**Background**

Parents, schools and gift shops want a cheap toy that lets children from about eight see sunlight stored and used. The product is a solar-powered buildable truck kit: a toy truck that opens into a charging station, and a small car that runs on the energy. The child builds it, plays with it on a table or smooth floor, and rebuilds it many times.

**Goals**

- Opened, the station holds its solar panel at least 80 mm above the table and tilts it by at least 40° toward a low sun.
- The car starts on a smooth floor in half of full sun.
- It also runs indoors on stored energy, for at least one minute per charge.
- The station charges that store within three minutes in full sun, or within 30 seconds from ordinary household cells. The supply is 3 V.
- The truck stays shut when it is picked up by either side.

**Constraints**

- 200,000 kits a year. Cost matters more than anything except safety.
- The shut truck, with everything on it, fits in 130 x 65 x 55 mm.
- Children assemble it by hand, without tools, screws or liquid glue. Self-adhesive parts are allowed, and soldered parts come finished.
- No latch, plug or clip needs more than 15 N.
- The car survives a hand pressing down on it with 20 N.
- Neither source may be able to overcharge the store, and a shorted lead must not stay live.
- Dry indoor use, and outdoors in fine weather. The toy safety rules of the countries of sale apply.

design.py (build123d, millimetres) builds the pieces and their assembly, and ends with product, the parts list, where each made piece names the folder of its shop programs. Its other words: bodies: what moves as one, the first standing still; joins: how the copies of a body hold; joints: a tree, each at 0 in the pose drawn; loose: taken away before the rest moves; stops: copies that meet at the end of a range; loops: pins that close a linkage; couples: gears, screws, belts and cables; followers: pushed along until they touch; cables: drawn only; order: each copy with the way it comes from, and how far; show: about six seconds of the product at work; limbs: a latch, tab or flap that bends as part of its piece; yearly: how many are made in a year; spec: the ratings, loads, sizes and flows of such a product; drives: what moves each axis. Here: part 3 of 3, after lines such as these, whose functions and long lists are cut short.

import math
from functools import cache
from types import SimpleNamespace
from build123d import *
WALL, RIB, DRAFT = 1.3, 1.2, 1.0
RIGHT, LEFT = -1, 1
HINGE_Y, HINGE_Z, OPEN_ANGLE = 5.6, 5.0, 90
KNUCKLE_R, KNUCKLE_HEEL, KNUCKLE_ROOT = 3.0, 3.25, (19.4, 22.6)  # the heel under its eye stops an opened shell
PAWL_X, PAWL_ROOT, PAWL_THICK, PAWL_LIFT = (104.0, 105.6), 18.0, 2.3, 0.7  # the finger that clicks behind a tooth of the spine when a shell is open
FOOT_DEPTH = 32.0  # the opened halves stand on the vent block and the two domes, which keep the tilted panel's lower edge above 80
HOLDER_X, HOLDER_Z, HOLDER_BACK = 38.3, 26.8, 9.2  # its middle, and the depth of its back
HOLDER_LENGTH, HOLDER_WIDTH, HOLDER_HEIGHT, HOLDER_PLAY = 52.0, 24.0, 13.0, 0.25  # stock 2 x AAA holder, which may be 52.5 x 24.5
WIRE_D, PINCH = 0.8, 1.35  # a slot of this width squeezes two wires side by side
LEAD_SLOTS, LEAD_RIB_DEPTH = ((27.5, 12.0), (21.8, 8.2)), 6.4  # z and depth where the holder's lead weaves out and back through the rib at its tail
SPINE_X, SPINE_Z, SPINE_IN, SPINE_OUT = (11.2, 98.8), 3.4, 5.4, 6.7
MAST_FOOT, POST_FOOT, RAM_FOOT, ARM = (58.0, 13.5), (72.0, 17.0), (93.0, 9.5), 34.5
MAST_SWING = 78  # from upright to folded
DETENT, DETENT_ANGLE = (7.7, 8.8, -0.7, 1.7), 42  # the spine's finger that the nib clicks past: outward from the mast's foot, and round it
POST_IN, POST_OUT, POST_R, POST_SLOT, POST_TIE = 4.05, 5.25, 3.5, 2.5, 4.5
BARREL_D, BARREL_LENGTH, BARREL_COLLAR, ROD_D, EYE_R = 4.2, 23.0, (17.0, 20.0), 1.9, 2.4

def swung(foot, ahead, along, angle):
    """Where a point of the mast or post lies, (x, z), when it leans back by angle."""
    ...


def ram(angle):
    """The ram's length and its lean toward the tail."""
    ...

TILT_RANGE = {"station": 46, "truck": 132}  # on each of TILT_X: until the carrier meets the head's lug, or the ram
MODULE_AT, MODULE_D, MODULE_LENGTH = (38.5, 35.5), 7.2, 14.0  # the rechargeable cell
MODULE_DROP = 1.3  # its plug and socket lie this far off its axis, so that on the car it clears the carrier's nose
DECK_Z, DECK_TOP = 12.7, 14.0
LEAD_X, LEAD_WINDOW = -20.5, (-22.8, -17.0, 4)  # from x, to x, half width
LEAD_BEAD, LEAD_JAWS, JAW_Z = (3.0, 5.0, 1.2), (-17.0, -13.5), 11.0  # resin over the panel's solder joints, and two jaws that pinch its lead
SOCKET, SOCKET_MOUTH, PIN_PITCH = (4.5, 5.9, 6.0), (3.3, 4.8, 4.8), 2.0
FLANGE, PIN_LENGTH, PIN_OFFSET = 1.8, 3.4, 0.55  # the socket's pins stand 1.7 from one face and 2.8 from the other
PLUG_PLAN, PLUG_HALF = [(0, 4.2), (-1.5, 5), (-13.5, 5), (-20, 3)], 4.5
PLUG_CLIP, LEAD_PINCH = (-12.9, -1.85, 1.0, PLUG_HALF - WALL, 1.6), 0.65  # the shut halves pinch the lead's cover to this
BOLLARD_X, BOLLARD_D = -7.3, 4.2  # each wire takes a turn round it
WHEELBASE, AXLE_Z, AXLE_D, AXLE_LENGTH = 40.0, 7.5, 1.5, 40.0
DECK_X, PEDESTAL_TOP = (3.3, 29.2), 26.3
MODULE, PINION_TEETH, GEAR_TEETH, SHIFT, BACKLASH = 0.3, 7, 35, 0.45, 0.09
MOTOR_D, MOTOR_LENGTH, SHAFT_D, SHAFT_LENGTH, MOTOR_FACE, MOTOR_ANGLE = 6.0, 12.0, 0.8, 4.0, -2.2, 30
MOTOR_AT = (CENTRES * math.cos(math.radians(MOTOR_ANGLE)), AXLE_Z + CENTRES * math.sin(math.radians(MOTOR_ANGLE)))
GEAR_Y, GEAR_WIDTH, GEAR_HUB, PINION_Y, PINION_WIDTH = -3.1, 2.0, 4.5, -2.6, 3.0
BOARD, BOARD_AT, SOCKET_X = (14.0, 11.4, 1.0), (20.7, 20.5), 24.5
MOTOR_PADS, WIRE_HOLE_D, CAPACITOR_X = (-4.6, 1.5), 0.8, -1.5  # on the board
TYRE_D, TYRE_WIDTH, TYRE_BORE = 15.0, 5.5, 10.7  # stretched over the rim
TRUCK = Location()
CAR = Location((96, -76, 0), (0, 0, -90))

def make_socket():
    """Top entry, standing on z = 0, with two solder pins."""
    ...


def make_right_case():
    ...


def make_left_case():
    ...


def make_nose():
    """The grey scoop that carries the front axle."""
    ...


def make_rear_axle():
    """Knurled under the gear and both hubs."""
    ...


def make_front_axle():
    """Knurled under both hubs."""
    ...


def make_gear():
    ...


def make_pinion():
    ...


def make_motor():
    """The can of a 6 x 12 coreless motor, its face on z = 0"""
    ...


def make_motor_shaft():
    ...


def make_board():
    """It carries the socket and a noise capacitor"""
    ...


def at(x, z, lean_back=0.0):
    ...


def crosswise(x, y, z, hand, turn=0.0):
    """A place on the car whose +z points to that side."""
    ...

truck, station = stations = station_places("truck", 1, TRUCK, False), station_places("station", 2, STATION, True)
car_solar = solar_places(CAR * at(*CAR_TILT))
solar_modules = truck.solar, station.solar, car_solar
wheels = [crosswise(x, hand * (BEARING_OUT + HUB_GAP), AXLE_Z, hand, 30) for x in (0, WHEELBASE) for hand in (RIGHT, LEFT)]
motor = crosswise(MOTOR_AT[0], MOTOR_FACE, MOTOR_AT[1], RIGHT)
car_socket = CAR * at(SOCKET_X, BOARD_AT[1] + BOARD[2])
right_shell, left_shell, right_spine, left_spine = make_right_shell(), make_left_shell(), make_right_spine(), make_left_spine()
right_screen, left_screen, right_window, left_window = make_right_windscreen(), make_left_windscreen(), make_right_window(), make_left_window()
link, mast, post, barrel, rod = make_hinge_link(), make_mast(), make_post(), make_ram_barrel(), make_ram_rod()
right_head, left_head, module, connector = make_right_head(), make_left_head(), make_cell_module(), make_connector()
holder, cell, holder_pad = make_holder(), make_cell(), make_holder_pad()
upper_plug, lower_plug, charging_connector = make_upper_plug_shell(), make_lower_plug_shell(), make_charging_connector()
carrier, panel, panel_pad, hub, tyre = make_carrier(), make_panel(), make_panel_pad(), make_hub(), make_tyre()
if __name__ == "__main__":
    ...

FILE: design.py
    assembly = Compound(children=[
        *[s.right * right_shell for s in stations],  # Right shell
        *[s.left * left_shell for s in stations],  # Left shell
        *[s.right_screen * right_screen for s in stations],  # Right windscreen
        *[s.left_screen * left_screen for s in stations],  # Left windscreen
        *[s.right_window * right_window for s in stations],  # Right window
        *[s.left_window * left_window for s in stations],  # Left window
        *[s.spine * right_spine for s in stations],  # Right spine
        *[s.spine * left_spine for s in stations],  # Left spine
        *[place * link for s in stations for place in s.links],  # Hinge link
        *[s.mast * mast for s in stations],  # Mast
        *[s.post * post for s in stations],  # Post
        *[s.barrel * barrel for s in stations],  # Ram barrel
        *[s.rod * rod for s in stations],  # Ram rod
        *[s.head * right_head for s in stations],  # Right head
        *[s.head * left_head for s in stations],  # Left head
        *[s.module * module for s in stations],  # Rechargeable cell
        *[s.holder * holder for s in stations],  # Cell holder
        *[place * cell for s in stations for place in s.cells],  # AAA cell
        *[place * holder_pad for s in stations for place in s.holder_pads],  # Holder pad
        *[s.plug * upper_plug for s in stations],  # Upper plug shell
        *[s.plug * lower_plug for s in stations],  # Lower plug shell
        *[s.plug * charging_connector for s in stations],  # Charging connector
        *[m.carrier * carrier for m in solar_modules],  # Carrier
        *[m.panel * panel for m in solar_modules],  # Solar panel
        *[place * panel_pad for m in solar_modules for place in m.pads],  # Panel pad
        *[place * connector for place in (truck.connector, station.connector, car_socket * at(0, SOCKET[2]))],  # Panel connector
        CAR * make_right_case(),  # Right case-1
        CAR * make_left_case(),  # Left case-1
        CAR * make_nose(),  # Nose-1
        CAR * at(*BOARD_AT) * make_board(),  # Motor board-1
        car_socket * make_socket(),  # Socket-1
        motor * make_motor(),  # Motor-1
        motor * make_motor_shaft(),  # Motor shaft-1
        motor * Location((0, 0, MOTOR_FACE - PINION_Y), (0, 0, MOTOR_ANGLE + 180 + 180 / PINION_TEETH)) * make_pinion(),  # Pinion-1
        crosswise(0, GEAR_Y, AXLE_Z, RIGHT, MOTOR_ANGLE) * make_gear(),  # Gear-1
        crosswise(0, 0, AXLE_Z, RIGHT) * make_rear_axle(),  # Rear axle-1
        crosswise(WHEELBASE, 0, AXLE_Z, RIGHT) * make_front_axle(),  # Front axle-1
        *[place * hub for place in wheels],  # Hub
        *[place * tyre for place in wheels],  # Tyre
    ])


# ---------------------------------------------------------------- The product
GREEN, GREY = "#6fd021 plastic", "#a9b4b8 plastic"
LIFT = FOOT_DEPTH - HINGE_Y - HINGE_Z  # how much higher the spine stands when the shells are open
CAR_TURNS, PLUG_LIFT = 2, 45


def point(place, x=0.0, y=0.0, z=0.0):
    return [round(v, 3) for v in (place * Pos(x, y, z)).position]


def way(place, x, y, z):
    return [round(v, 4) for v in ((place * Pos(x, y, z)).position - place.position).normalized()]


def put(copies, place=None, source=None, travel=20):
    return {"put": copies, **({"from": way(place, *source), "travel": travel} if source else {})}


def hinge(name, on, moves, place, axis=(0, 1, 0), **more):
    return {"name": name, "type": "hinge", "on": on, "moves": moves, "at": point(place), "axis": way(place, *axis), **more}


def leads(stops, d=WIRE_D):
    """A red and a black wire side by side, through (body, place, point, direction, offset of the red one)."""
    def run(sign):
        return [[body, point(place, *(p + sign * o for p, o in zip(spot, offset))), way(place, *heading)] for body, place, spot, heading, offset in stops]
    return [{"d": d, "finish": colour, "through": run(sign)} for sign, colour in ((1, "#b3161c plastic"), (-1, "black plastic"))]


def panel_tail(body, carrier, hand=LEFT):
    """The start of a panel's leads: out of the bead of resin, and down between the carrier's jaws."""
    pair = (0, hand * PINCH / 4, 0)
    return [(body, carrier, (LEAD_X + 1, 0, DECK_TOP), (1, 0, 0), pair), (body, carrier, (LEAD_JAWS[1] - 1.7, 0, JAW_Z + 1), (1, 0, -1.4), pair)]


def solar_module(number, places):
    """The copies, joins and assembly of one solar module."""
    carrier, panel, pads = f"Carrier-{number}", f"Solar panel-{number}", [f"Panel pad-{2 * number - k}" for k in (1, 0)]
    steps = [put([carrier]), put(pads, places.carrier, (0, 0, 1)), put([panel], places.carrier, (0, 0, 1))]
    return [carrier, panel, *pads], [[pad, other, "glue"] for pad in pads for other in (carrier, panel)], {"group": f"solar module {number}", "steps": steps}

def station_product(s):
    """Bodies, joins, joints, cables and assembly of one station."""
    def one(*pieces):
        return [f"{piece}-{s.number}" for piece in pieces]

    def two(piece):
        return [f"{piece}-{2 * s.number - k}" for k in (1, 0)]

    def own(name):
        return f"{s.name} {name}"

    def span(full):
        return [-full, 0] if s.opened else [0, full]

    solar, solar_joins, solar_group = solar_module(s.number, s.solar)
    (right, left), links, cells, pads = one("Right shell", "Left shell"), two("Hinge link"), two("AAA cell"), two("Holder pad")
    plug = one("Lower plug shell", "Charging connector", "Upper plug shell")
    bodies = {
        own("spine"): one("Left spine", "Right spine") + links,
        own("right half"): one("Right shell", "Right windscreen", "Right window") + ([] if s.opened else plug),
        own("left half"): one("Left shell", "Left windscreen", "Left window", "Cell holder") + cells + pads,
        own("mast"): one("Mast"),
        own("post"): one("Post"),
        own("barrel"): one("Ram barrel"),
        own("rod"): one("Ram rod"),
        own("head"): one("Left head", "Right head", "Rechargeable cell", "Panel connector"),
        own("panel"): solar,
    }
    joins = [
        *solar_joins,
        *[[*one(f"{hand} {film}", f"{hand} shell"), "glue"] for hand in ("Right", "Left") for film in ("windscreen", "window")],  # self-adhesive
        *[[pad, left, "glue"] for pad in pads],  # self-adhesive
        *[[cell, *one("Cell holder"), "snap"] for cell in cells],
        *[[link, half, "snap"] for link in links for half in one("Left spine", "Right spine")],
        *[[*one(*pair), "snap"] for pair in (("Right spine", "Left spine"), ("Right head", "Left head"), ("Lower plug shell", "Upper plug shell"))],
        *[[*one(*pair), "snap"] for pair in (("Cell holder", "Left shell"), *[(piece, f"{hand} head") for piece in ("Rechargeable cell", "Carrier") for hand in ("Left", "Right")])],
        [*one("Panel connector", "Rechargeable cell"), "press"],  # it plugs in, and comes out by hand
        *([] if s.opened else [[plug[0], right, "press"]]),  # it sticks on its peg, and comes off by hand
    ]
    if s.opened:
        left_after = {"station plug": PLUG_LIFT, own("mast foot"): -MAST_SWING}
        right_after, mast_after, tilt_after = {**left_after, own("left hinge"): -OPEN_ANGLE}, {}, {}
    else:
        right_after = {"truck lift": LIFT + 5}
        left_after = {**right_after, own("right hinge"): OPEN_ANGLE}
        mast_after = {**left_after, own("left hinge"): OPEN_ANGLE}
        tilt_after = {**mast_after, own("mast foot"): MAST_SWING}
    spine, clicks_on = own("spine"), "Left head" if s.opened else "Right head"
    # A shell is held open by its pawl, with 8 N mm at rest and 30 at the click, and shut by the roof catch, with 7 to 10 N, which holds_by leaves out
    # The mast clicks upright with about 20 N mm against 4 of weight; folded, it lies on a boss and the shut right shell locks it. The panel clicks with 3 to 4 against 1
    joints = [
        hinge(own("right hinge"), spine, own("right half"), s.links[0] * Pos(4, HINGE_Y), (-1, 0, 0), range=span(OPEN_ANGLE), after=right_after, holds_by=one("Right shell", "Right spine"), lifted=s.opened),
        hinge(own("left hinge"), spine, own("left half"), s.links[0] * Pos(4, -HINGE_Y), (1, 0, 0), range=span(OPEN_ANGLE), after=left_after, holds_by=one("Left shell", "Left spine"), lifted=s.opened),
        hinge(own("mast foot"), spine, own("mast"), s.mast, range=span(MAST_SWING), after=mast_after, holds_by=one("Mast", "Right spine")),
        hinge(own("mast top"), own("mast"), own("head"), s.head),
        hinge(own("post foot"), spine, own("post"), s.post),
        hinge(own("ram top"), own("post"), own("rod"), s.rod),
        {"name": own("ram"), "type": "slide", "on": own("rod"), "moves": own("barrel"), "at": point(s.barrel, z=BARREL_LENGTH - 3), "axis": way(s.barrel, 0, 0, 1)},
        hinge(own("panel tilt"), own("head"), own("panel"), s.solar.carrier, range=[0, TILT_RANGE[s.name]], after=tilt_after, holds_by=one("Carrier", clicks_on)),
    ]
    loops = [
        {"between": [own("post"), own("head")], "at": point(s.post, z=ARM), "axis": way(s.post, 0, 1, 0)},
        {"between": [spine, own("barrel")], "at": point(s.barrel), "axis": way(s.barrel, 0, 1, 0)},
    ]
    stops = [
        *[{"joint": own("mast foot"), "at": end, "between": one("Mast", "Left spine")} for end in span(MAST_SWING)],
        *[{"joint": own(f"{hand.lower()} hinge"), "at": end, "between": one(f"{hand} shell", f"{hand} spine")} for hand in ("Right", "Left") for end in span(OPEN_ANGLE)],
    ]

    # What bends and clicks; the left leg and the deck give with the right leg
    # Name, piece, what it rides on, place, box, root, axis, degrees
    (finger_x, finger_z), pawl_z = swung(MAST_FOOT, 0.5, -DETENT[0] - 0.5, DETENT_ANGLE), HINGE_Z + KNUCKLE_R + PAWL_THICK / 2
    detent_axis = (-math.cos(math.radians(DETENT_ANGLE)), 0, -math.sin(math.radians(DETENT_ANGLE)))
    springy = [
        ("mast detent", "Right spine", "Mast", s.spine, [(finger_x - 2, 0.1 - SPINE_IN, finger_z - 2), (finger_x + 2, POST_IN, finger_z + 2)], (finger_x, -SPINE_IN, finger_z), detent_axis, 3.8),
        ("tilt detent", "Carrier", clicks_on, s.solar.carrier, [(-8, -5, -4), (15, -9, 9.5)], (0, -8, 9.5), (-1, 0, 0), 4),
    ]
    for name, hand, place in (("Right", RIGHT, s.right), ("Left", LEFT, s.left)):
        corners = [(PAWL_X[0] - 0.3, hand * (HINGE_Y - 1), pawl_z - 1.5), (PAWL_X[1] + 0.3, hand * PAWL_ROOT, pawl_z + 1.7)]
        springy.append((f"{name.lower()} pawl", f"{name} shell", f"{name} spine", place, corners, (sum(PAWL_X) / 2, hand * PAWL_ROOT, pawl_z), (-hand, 0, 0), 3.5))
    limbs = [
        {"name": own(name), "of": one(piece)[0], "box": [list(map(end, *corners)) for end in (min, max)], "at": point(place, *root), "axis": way(place, *axis), "range": [0, degrees]}
        for name, piece, _, place, corners, root, axis, degrees in springy
    ]
    followers = [{"joint": own(name), "between": [own(name), *one(other)], "toward": -1} for name, _, other, *_ in springy]

    # The panel's leads, about 50 long, pass the carrier's jaws and loop into the rechargeable cell
    beside = (0, PIN_PITCH / 2, 0)
    mouth, level = MODULE_AT[0] + MODULE_D / 2 + SOCKET[2] + FLANGE, MODULE_AT[1] - MODULE_DROP
    if s.opened:
        loop = [((mouth - 3, 0, level + 3.6), (1, 0, 0)), ((mouth + 9, 0, level + 4.4), (1, 0, -0.1)), ((mouth + 13, 0, level - 0.5), (0, 0, -1)), ((mouth + 7.5, 0, level - 3), (-1, 0, 0.4))]
    else:
        loop = [((MODULE_AT[0], 0, level + 6), (1, 0, 0)), ((mouth + 8, 0, level + 5.6), (1, 0, -0.1)), ((mouth + 12.5, 0, level + 1.5), (0, 0, -1)), ((mouth + 7.5, 0, level - 1.5), (-1, 0, 0.2))]
    panel_leads = leads([
        *panel_tail(own("panel"), s.solar.carrier, (-1) ** s.opened),
        *[(own("head"), s.cradle, spot, heading, beside) for spot, heading in [*loop, ((mouth, 0, level), (-1, 0, 0)), ((mouth - 1, 0, level), (-1, 0, 0))]],
    ])

    # The holder's leads, about 200 long, weave through the rib at its tail, pass the spine's window and reach the raised head; their slack lies in the right shell
    tail, pair = HOLDER_X - HOLDER_LENGTH / 2, PINCH / 4
    (out_z, out_depth), (back_z, back_depth) = LEAD_SLOTS
    weave = [
        ((tail, out_depth, out_z), (-1, 0, 0), (0, 0, pair)),
        ((tail - 2, out_depth, out_z), (-1, 0, 0), (0, 0, pair)),
        ((tail - 5.2, (out_depth + back_depth) / 2, (out_z + back_z) / 2), (0, -0.7, -1), (-0.4, 0, 0)),
        ((tail - 2, back_depth, back_z), (1, 0, 0), (0, 0, -pair)),
        ((tail, back_depth, back_z), (1, 0, 0), (0, 0, -pair)),
        ((tail + 7, back_depth, back_z - 1.6), (1, 0, -0.25), (0, 0, -0.4)),
    ]
    if s.opened:
        route = [
            ((25, SPINE_OUT + 4.5, 9), (0.4, -0.8, 0.6), (-0.45, 0, 0)),
            ((27.5, SPINE_IN, 12), (0.2, -1, 0.1), (-0.45, 0, 0)),
            ((30.5, -SPINE_OUT, 12), (0.3, -1, 0), (-0.45, 0, 0)),
            ((45, -13, 17), (0.3, -0.2, 1), (0, -0.45, 0)),
            ((42, -18, 27), (-1, -0.4, 0), (0, -0.45, 0)),
            ((33, -24, 15.5), (-0.6, -0.3, -1), (0, -0.45, 0)),
        ]
        slack = [
            ((33, -8, 15), (0.1, -1, 0.6), (-0.45, 0, 0)),
            ((35, -16, 24), (0.3, -0.3, 1), (-0.45, 0, 0)),
            ((43, -16, 28), (1, 0.1, -0.2), (0, 0, 0.45)),
            ((46, -8, 17), (-0.1, 1, -0.8), (0, 0.3, 0.35)),
        ]
    else:
        route = [
            ((25.5, 8.4, 16.6), (0.6, 0, -0.8), (-0.35, 0, -0.3)),
            ((28, SPINE_IN, 13), (0.2, -1, -0.3), (-0.45, 0, 0)),
            ((29, -SPINE_OUT, 12.5), (0.1, -1, 0), (-0.45, 0, 0)),
            ((36, -13, 15), (1, -0.2, 0.2), (0, -0.45, 0)),
            ((40, -13, 29), (-0.1, 0, 1), (0, -0.45, 0)),
            ((31, -14, 37.5), (-1, 0, 0), (0, -0.45, 0)),
            ((23, -16, 29), (0, -0.2, -1), (0, -0.45, 0)),
            ((30, -19, 21.5), (1, -0.2, 0), (0, -0.45, 0)),
            ((37, -19.5, 28), (0, 0, 1), (0, -0.45, 0)),
            ((31, -19.5, 34), (-1, 0, 0), (0, -0.45, 0)),
            ((25.5, -19, 29), (0, 0.2, -1), (0, -0.45, 0)),
            ((33, -16.5, 23.5), (1, 0.1, 0.1), (0, -0.3, 0.3)),
        ]
        slack = []
    runs = (own("left half"), s.left, weave), (spine, s.spine, route[:3]), (own("right half"), s.right, slack), (spine, s.spine, route[3:])
    holder_leads = leads([(body, place, *stop) for body, place, run in runs for stop in run])
    # In the plug they pass its wall and clips, take a turn round the bollard, one each way, and are crimped in the connector
    plug_on, coil = "station plug" if s.opened else own("right half"), (BOLLARD_D + WIRE_D) / 2 + 0.05
    for wire, hand, start in zip(holder_leads, (LEFT, RIGHT), (0.4, -1.5)):
        stops_in_plug = [((PLUG_PLAN[-1][0], hand * 0.45, 0), (1, 0, 0)), ((PLUG_CLIP[0], hand * 0.45, -0.5), (1, 0, 0))]
        for k in range(5):
            c, n = math.cos(k * math.pi / 2), math.sin(k * math.pi / 2)
            stops_in_plug.append(((BOLLARD_X + coil * n, hand * coil * c, start + k / 4), (c, -hand * n, 0)))
        stops_in_plug.append(((-WALL - FLANGE + 1, hand * PIN_PITCH / 2, 0), (1, 0, 0)))
        wire["through"] += [[plug_on, point(s.plug, *spot), way(s.plug, *heading)] for spot, heading in stops_in_plug]

    def grouped(name, *steps):
        return {"group": own(name), "steps": list(steps)}

    def group(name):
        return [f"@{own(name)}"]

    from_right, swing = (0, -1, 0), 0 if s.opened else MAST_SWING
    squared = {"at": point(s.rod), "axis": way(s.rod, *from_right), "angle": 90 + swing - ram(swing)[1]}
    order = [
        grouped("strut", put(one("Post")), {**put(one("Ram rod"), s.post, (1, 0, 0), 8), "turn": squared}, put(one("Ram barrel"), s.rod, (0, 0, -1), 45)),
        grouped("linkage", put(one("Left head")), put(one("Mast") + group("strut"), s.spine, from_right), put(one("Right head"), s.spine, from_right),
                put(one("Rechargeable cell"), s.spine, (0, 0, 1)), put(one("Panel connector"), s.spine, (1, 0, 0), 12)),
        solar_group,
        grouped("tower", put(one("Left spine")), put(group("linkage"), s.spine, from_right), put(one("Right spine"), s.spine, from_right),
                put([f"@{solar_group['group']}"], s.spine, (0, 0, 1), 25)),
        grouped("loaded holder", put(one("Cell holder")), put(cells, s.holder, (0, 0, 1))),
        grouped("left side", put([left]), put(one("Left windscreen"), s.left, (1, 0, 0.4)), put(one("Left window"), s.left, (0, 1, 0)),
                put(pads, s.left, from_right, 30), put(group("loaded holder"), s.left, from_right, 30)),
        put(group("tower"), s.spine, (0, 0, 1), 30),
        put(group("left side"), s.left, (0, 1, 0), 30),
        # The holder comes with its lead crimped: the bare connector, 5.9 x 4.5, passes the spine's window before the plug is shut on it
        grouped("plug", put(plug[:1]), put(plug[1:2], s.plug, (0, 0, 1)), put(plug[2:], s.plug, (0, 0, 1))),
        grouped("right side", put([right]), put(one("Right windscreen"), s.right, (1, 0, 0.4)), put(one("Right window"), s.right, from_right),
                put(group("plug"), s.plug, (0, 0, 1), 25)),
        put(group("right side"), s.right, from_right, 30),  # in the truck the roof catch clicks shut at the end of this move
        *[put([link], place, (1, 0, 0), 22) for link, place in zip(links, s.links)],
    ]
    return SimpleNamespace(bodies=bodies, plug=plug, joins=joins, joints=joints, loops=loops, stops=stops, limbs=limbs, followers=followers, cables=panel_leads + holder_leads, order=order)


shut, opened = station_product(truck), station_product(station)
car_module, car_module_joins, car_module_group = solar_module(3, car_solar)
hubs, tyres = ([f"{piece}-{k}" for k in range(1, 5)] for piece in ("Hub", "Tyre"))
across, from_right, from_above = (0, PIN_PITCH / 2, 0), (0, -1, 0), (0, 0, 1)
motor_back, pads_x = MOTOR_FACE + MOTOR_LENGTH, BOARD_AT[0] + MOTOR_PADS[0]


def made(name, finish, material="ABS"):
    return {name: {"folder": name.lower().replace(" ", "_"), "material": material, "finish": finish}}


MOTOR = "coreless solar motor 0612 with knurled shaft, 3 V 17500 rpm, 45 ohm, 5 mA idle"
product = {
    "name": "Solar truck, charging station and solar car kit",
    "yearly": 200000,  # a kit has the pieces for one station and one solar module; this is three of its builds at once
    "pieces": {
        **{k: v for name in ("Right shell", "Left shell", "Right spine", "Left spine", "Post", "Carrier", "Right case", "Left case") for k, v in made(name, GREEN).items()},
        **{k: v for name in ("Hinge link", "Mast", "Ram barrel", "Ram rod", "Right head", "Left head", "Upper plug shell", "Lower plug shell", "Nose", "Hub") for k, v in made(name, GREY).items()},
        **{k: v for name in ("Right windscreen", "Left windscreen", "Right window", "Left window") for k, v in made(name, "#1d2026 plastic", "PET").items()},
        **made("Gear", "white plastic", "acetal (POM)"),
        **made("Pinion", "white plastic", "PA6"),
        **made("Tyre", "black rubber", "rubber NR"),
        **made("Panel pad", "white foam", "foam"),
        **made("Holder pad", "black foam", "foam"),
        **made("Rear axle", "nickel", "cold-heading steel C10C"),
        **made("Front axle", "nickel", "cold-heading steel C10C"),
        **made("Motor board", "green", "FR4"),
        "Solar panel": {"bought": "epoxy solar panel 34 x 26, 2 V 40 mA, with potted leads", "finish": "#22379c plastic", "material": "epoxy", "grams": 3.2},
        "Rechargeable cell": {"bought": "double-layer capacitor cell module 3 V 1 F with Schottky diode, two-pin charging socket and two-pin plug, JST PH pattern", "finish": "#2457b8 plastic", "grams": 1.4},
        "Cell holder": {"bought": "battery holder 2 x AAA, 52 x 24 x 13, with spring contacts, 200 mm leads and a resettable fuse of 0.17 A, 3.5 ohm", "finish": "black plastic", "material": "PP", "grams": 4.5},
        "AAA cell": {"bought": "CELL AAA", "grams": 11.5},
        "Panel connector": {"bought": "two-pin crimp plug, JST PH pattern, 2 A", "finish": "white plastic", "material": "PA6", "grams": 0.15},
        "Charging connector": {"bought": "two-pin crimp plug with collar, JST PH pattern, 2 A", "finish": "white plastic", "grams": 0.2},
        "Socket": {"bought": "JST B2B-PH-K two-pin socket, 2 A", "finish": "white plastic", "grams": 0.15},
        "Motor": {"bought": MOTOR, "finish": "steel", "material": "steel", "grams": 1.3},
        "Motor shaft": {"bought": MOTOR, "finish": "steel", "material": "steel", "grams": 0.055},
    },
    "bodies": {
        **opened.bodies,
        "station plug": opened.plug,
        **shut.bodies,
        "car": ["Left case-1", "Right case-1", "Nose-1", "Motor-1", "Motor board-1", "Socket-1", "Panel connector-3", *car_module],
        "rotor": ["Motor shaft-1", "Pinion-1"],
        "rear wheels": ["Rear axle-1", "Gear-1", *hubs[:2], *tyres[:2]],
        "front wheels": ["Front axle-1", *hubs[2:], *tyres[2:]],
    },
    "joins": [
        *opened.joins, *shut.joins, *car_module_joins,
        ["Right case-1", "Left case-1", "snap"], ["Motor-1", "Left case-1", "press"], ["Socket-1", "Motor board-1", "solder"],
        ["Panel connector-3", "Socket-1", "press"],  # it plugs in, and comes out by hand
        ["Carrier-3", "Left case-1", "snap"], ["Carrier-3", "Right case-1", "snap"],
        ["Pinion-1", "Motor shaft-1", "press"], ["Gear-1", "Rear axle-1", "press"],
        *[[hub, axle_name, "press"] for hub, axle_name in zip(hubs, ["Rear axle-1"] * 2 + ["Front axle-1"] * 2)],
        *[[tyre, hub, "press"] for tyre, hub in zip(tyres, hubs)],
    ],
    "joints": [
        *opened.joints,
        # The plug is pulled off its peg for use, and pressed on the lower one before the station is shut
        {"name": "station plug", "type": "slide", "on": "station spine", "moves": "station plug", "at": point(station.plug, BOLLARD_X, 0, -PLUG_HALF), "axis": [0, 0, 1], "range": [0, PLUG_LIFT], "loose": True},
        # Truck and car are not joined to the station: a hand lifts the one to open it, and the other rolls away on its wheels
        {"name": "truck lift", "type": "slide", "on": "station spine", "moves": "truck spine", "at": point(TRUCK, *SPINE_X[:1]), "axis": [0, 0, 1], "range": [0, LIFT + 5], "loose": True},
        *shut.joints,
        {"name": "car run", "type": "slide", "on": "station spine", "moves": "car", "at": point(CAR), "axis": way(CAR, 1, 0, 0), "range": [0, CAR_TURNS * math.pi * TYRE_D], "loose": True},
        hinge("rear axle", "car", "rear wheels", CAR * at(0, AXLE_Z)),
        hinge("front axle", "car", "front wheels", CAR * at(WHEELBASE, AXLE_Z)),
        hinge("motor shaft", "car", "rotor", CAR * at(*MOTOR_AT)),
    ],
    "loops": opened.loops + shut.loops,
    "stops": opened.stops + shut.stops,
    "limbs": opened.limbs + shut.limbs,
    "followers": opened.followers + shut.followers,
    "couples": [{"follows": "motor shaft", "drive": "rear axle", "ratio": -GEAR_TEETH / PINION_TEETH, "between": ["Pinion-1", "Gear-1"]}],
    # The motor gives 1.5 mN m/A, and the stage is 5 to 1 at 90%: at the axle 0.24 mN m from the panel's 40 mA and 0.4 from the full cell
    # Rolling on a smooth floor takes 0.07, or 15 mA: the car starts in 40% of full sun
    "drives": [{"joint": "rear axle", "by": ["Motor-1", "Motor shaft-1"], "rated": 0.0002, "peak": 0.0004, "speed": 7200, "brake": False}],
    # Solar drive: panel, 2 V 40 mA -> its lead and connector -> socket J1 on the motor board -> wires -> motor. Unplugging or shade stops it.
    # Stored drive: the cell is unclipped from the head and its own plug goes into J1, in the connector's place: cell, 2.9 V -> J1 -> wires -> motor.
    # At 15 mA it runs down to 0.8 V in 140 s after a quick charge, and in 87 s after a solar one. Stalled at 3.1 V the motor takes 70 mA, 0.2 W.
    # Solar charge: panel -> connector -> the cell's socket and diode -> cell, in the head; the current dies away at 2.1 V, after about two minutes.
    # Quick charge: two AAA cells, 3.1 V -> holder's fuse, 3.5 ohm -> lead -> charging connector -> the cell's socket and diode -> cell, in the head or on the car.
    "cables": [
        *opened.cables, *shut.cables,
        *leads([
            *panel_tail("car", car_solar.carrier),
            ("car", CAR, (0, 0, PEDESTAL_TOP + 1.2), (1, 0, -0.1), (0, 2, 0)),
            ("car", CAR, (13, 0, PEDESTAL_TOP + 1.4), (1, 0, 0.2), across),
            ("car", CAR, (SOCKET_X - 3, 0, PEDESTAL_TOP + 6.8), (1, 0, 0), across),
            ("car", car_socket, (0, 0, SOCKET[2] + FLANGE), (0, 0, -1), across),
        ]),
        *leads([
            ("car", CAR, (MOTOR_AT[0] + 1, motor_back, MOTOR_AT[1] + 0.5), (0.7, 1, 0.4), (0.3, 0, -0.4)),
            ("car", CAR, (9.3, motor_back, 13.8), (0.3, -1, 0.7), (0.35, 0, 0)),
            ("car", CAR, (10, 4, 16.4), (0.2, -1, 0.6), (0.35, 0, 0)),
            ("car", CAR, (pads_x - 2.2, 0, 18.5), (1, 0, 0), (0, MOTOR_PADS[1], 0)),
            ("car", CAR, (pads_x, 0, BOARD_AT[1]), (0, 0, 1), (0, MOTOR_PADS[1], 0)),
        ], 0.5),
    ],
    "order": [
        *opened.order, *shut.order, car_module_group,
        {"group": "motor unit", "steps": [put(["Motor-1", "Motor shaft-1"]), put(["Pinion-1"], CAR, from_right, 8)]},
        {"group": "board", "steps": [put(["Motor board-1"]), put(["Socket-1"], CAR, from_above, 8)]},
        {"group": "geared axle", "steps": [put(["Rear axle-1"]), put(["Gear-1"], CAR, from_right)]},
        *[{"group": f"wheel {k + 1}", "steps": [put([hubs[k]]), put([tyres[k]], place, from_above, 10)]} for k, place in enumerate(wheels)],
        {"group": "car", "steps": [
            put(["Left case-1"]), put(["@motor unit"], CAR, from_right), put(["@geared axle"], CAR, from_right, 35), put(["@board"], CAR, from_right),
            put(["Nose-1"], CAR, from_right), put(["Right case-1"], CAR, from_right, 25), put(["Front axle-1"], CAR, from_right, 40),
            *[put([f"@wheel {k + 1}"], place, from_above, 10) for k, place in enumerate(wheels)],
            put([f"@{car_module_group['group']}"], CAR, from_above), put(["Panel connector-3"], CAR, from_above, 15),
        ]},
        put(["@car"], CAR, from_above, 30),
    ],
    "show": [
        {"move": {"truck lift": LIFT + 5, "station panel tilt": 45}, "seconds": 0.5},
        {"move": {"truck right hinge": OPEN_ANGLE, "truck left hinge": OPEN_ANGLE, "station panel tilt": 0}, "seconds": 0.9},
        {"move": {"truck lift": LIFT, "truck mast foot": MAST_SWING, "station mast foot": -MAST_SWING}, "seconds": 1},
        {"move": {"truck panel tilt": 45, "station mast foot": 0}, "seconds": 0.8},
        {"move": {"truck panel tilt": 0, "truck mast foot": 0, "truck lift": LIFT + 5}, "seconds": 0.9},
        {"move": {"truck right hinge": 0, "truck left hinge": 0}, "seconds": 0.7},
        {"move": {"truck lift": 0}, "seconds": 0.3},
        {"move": {"car run": CAR_TURNS * math.pi * TYRE_D, "rear axle": 360 * CAR_TURNS, "front axle": 360 * CAR_TURNS}, "seconds": 1.5, "steady": True},
    ],
    "spec": {"grams": 190, "volts": 3},
}
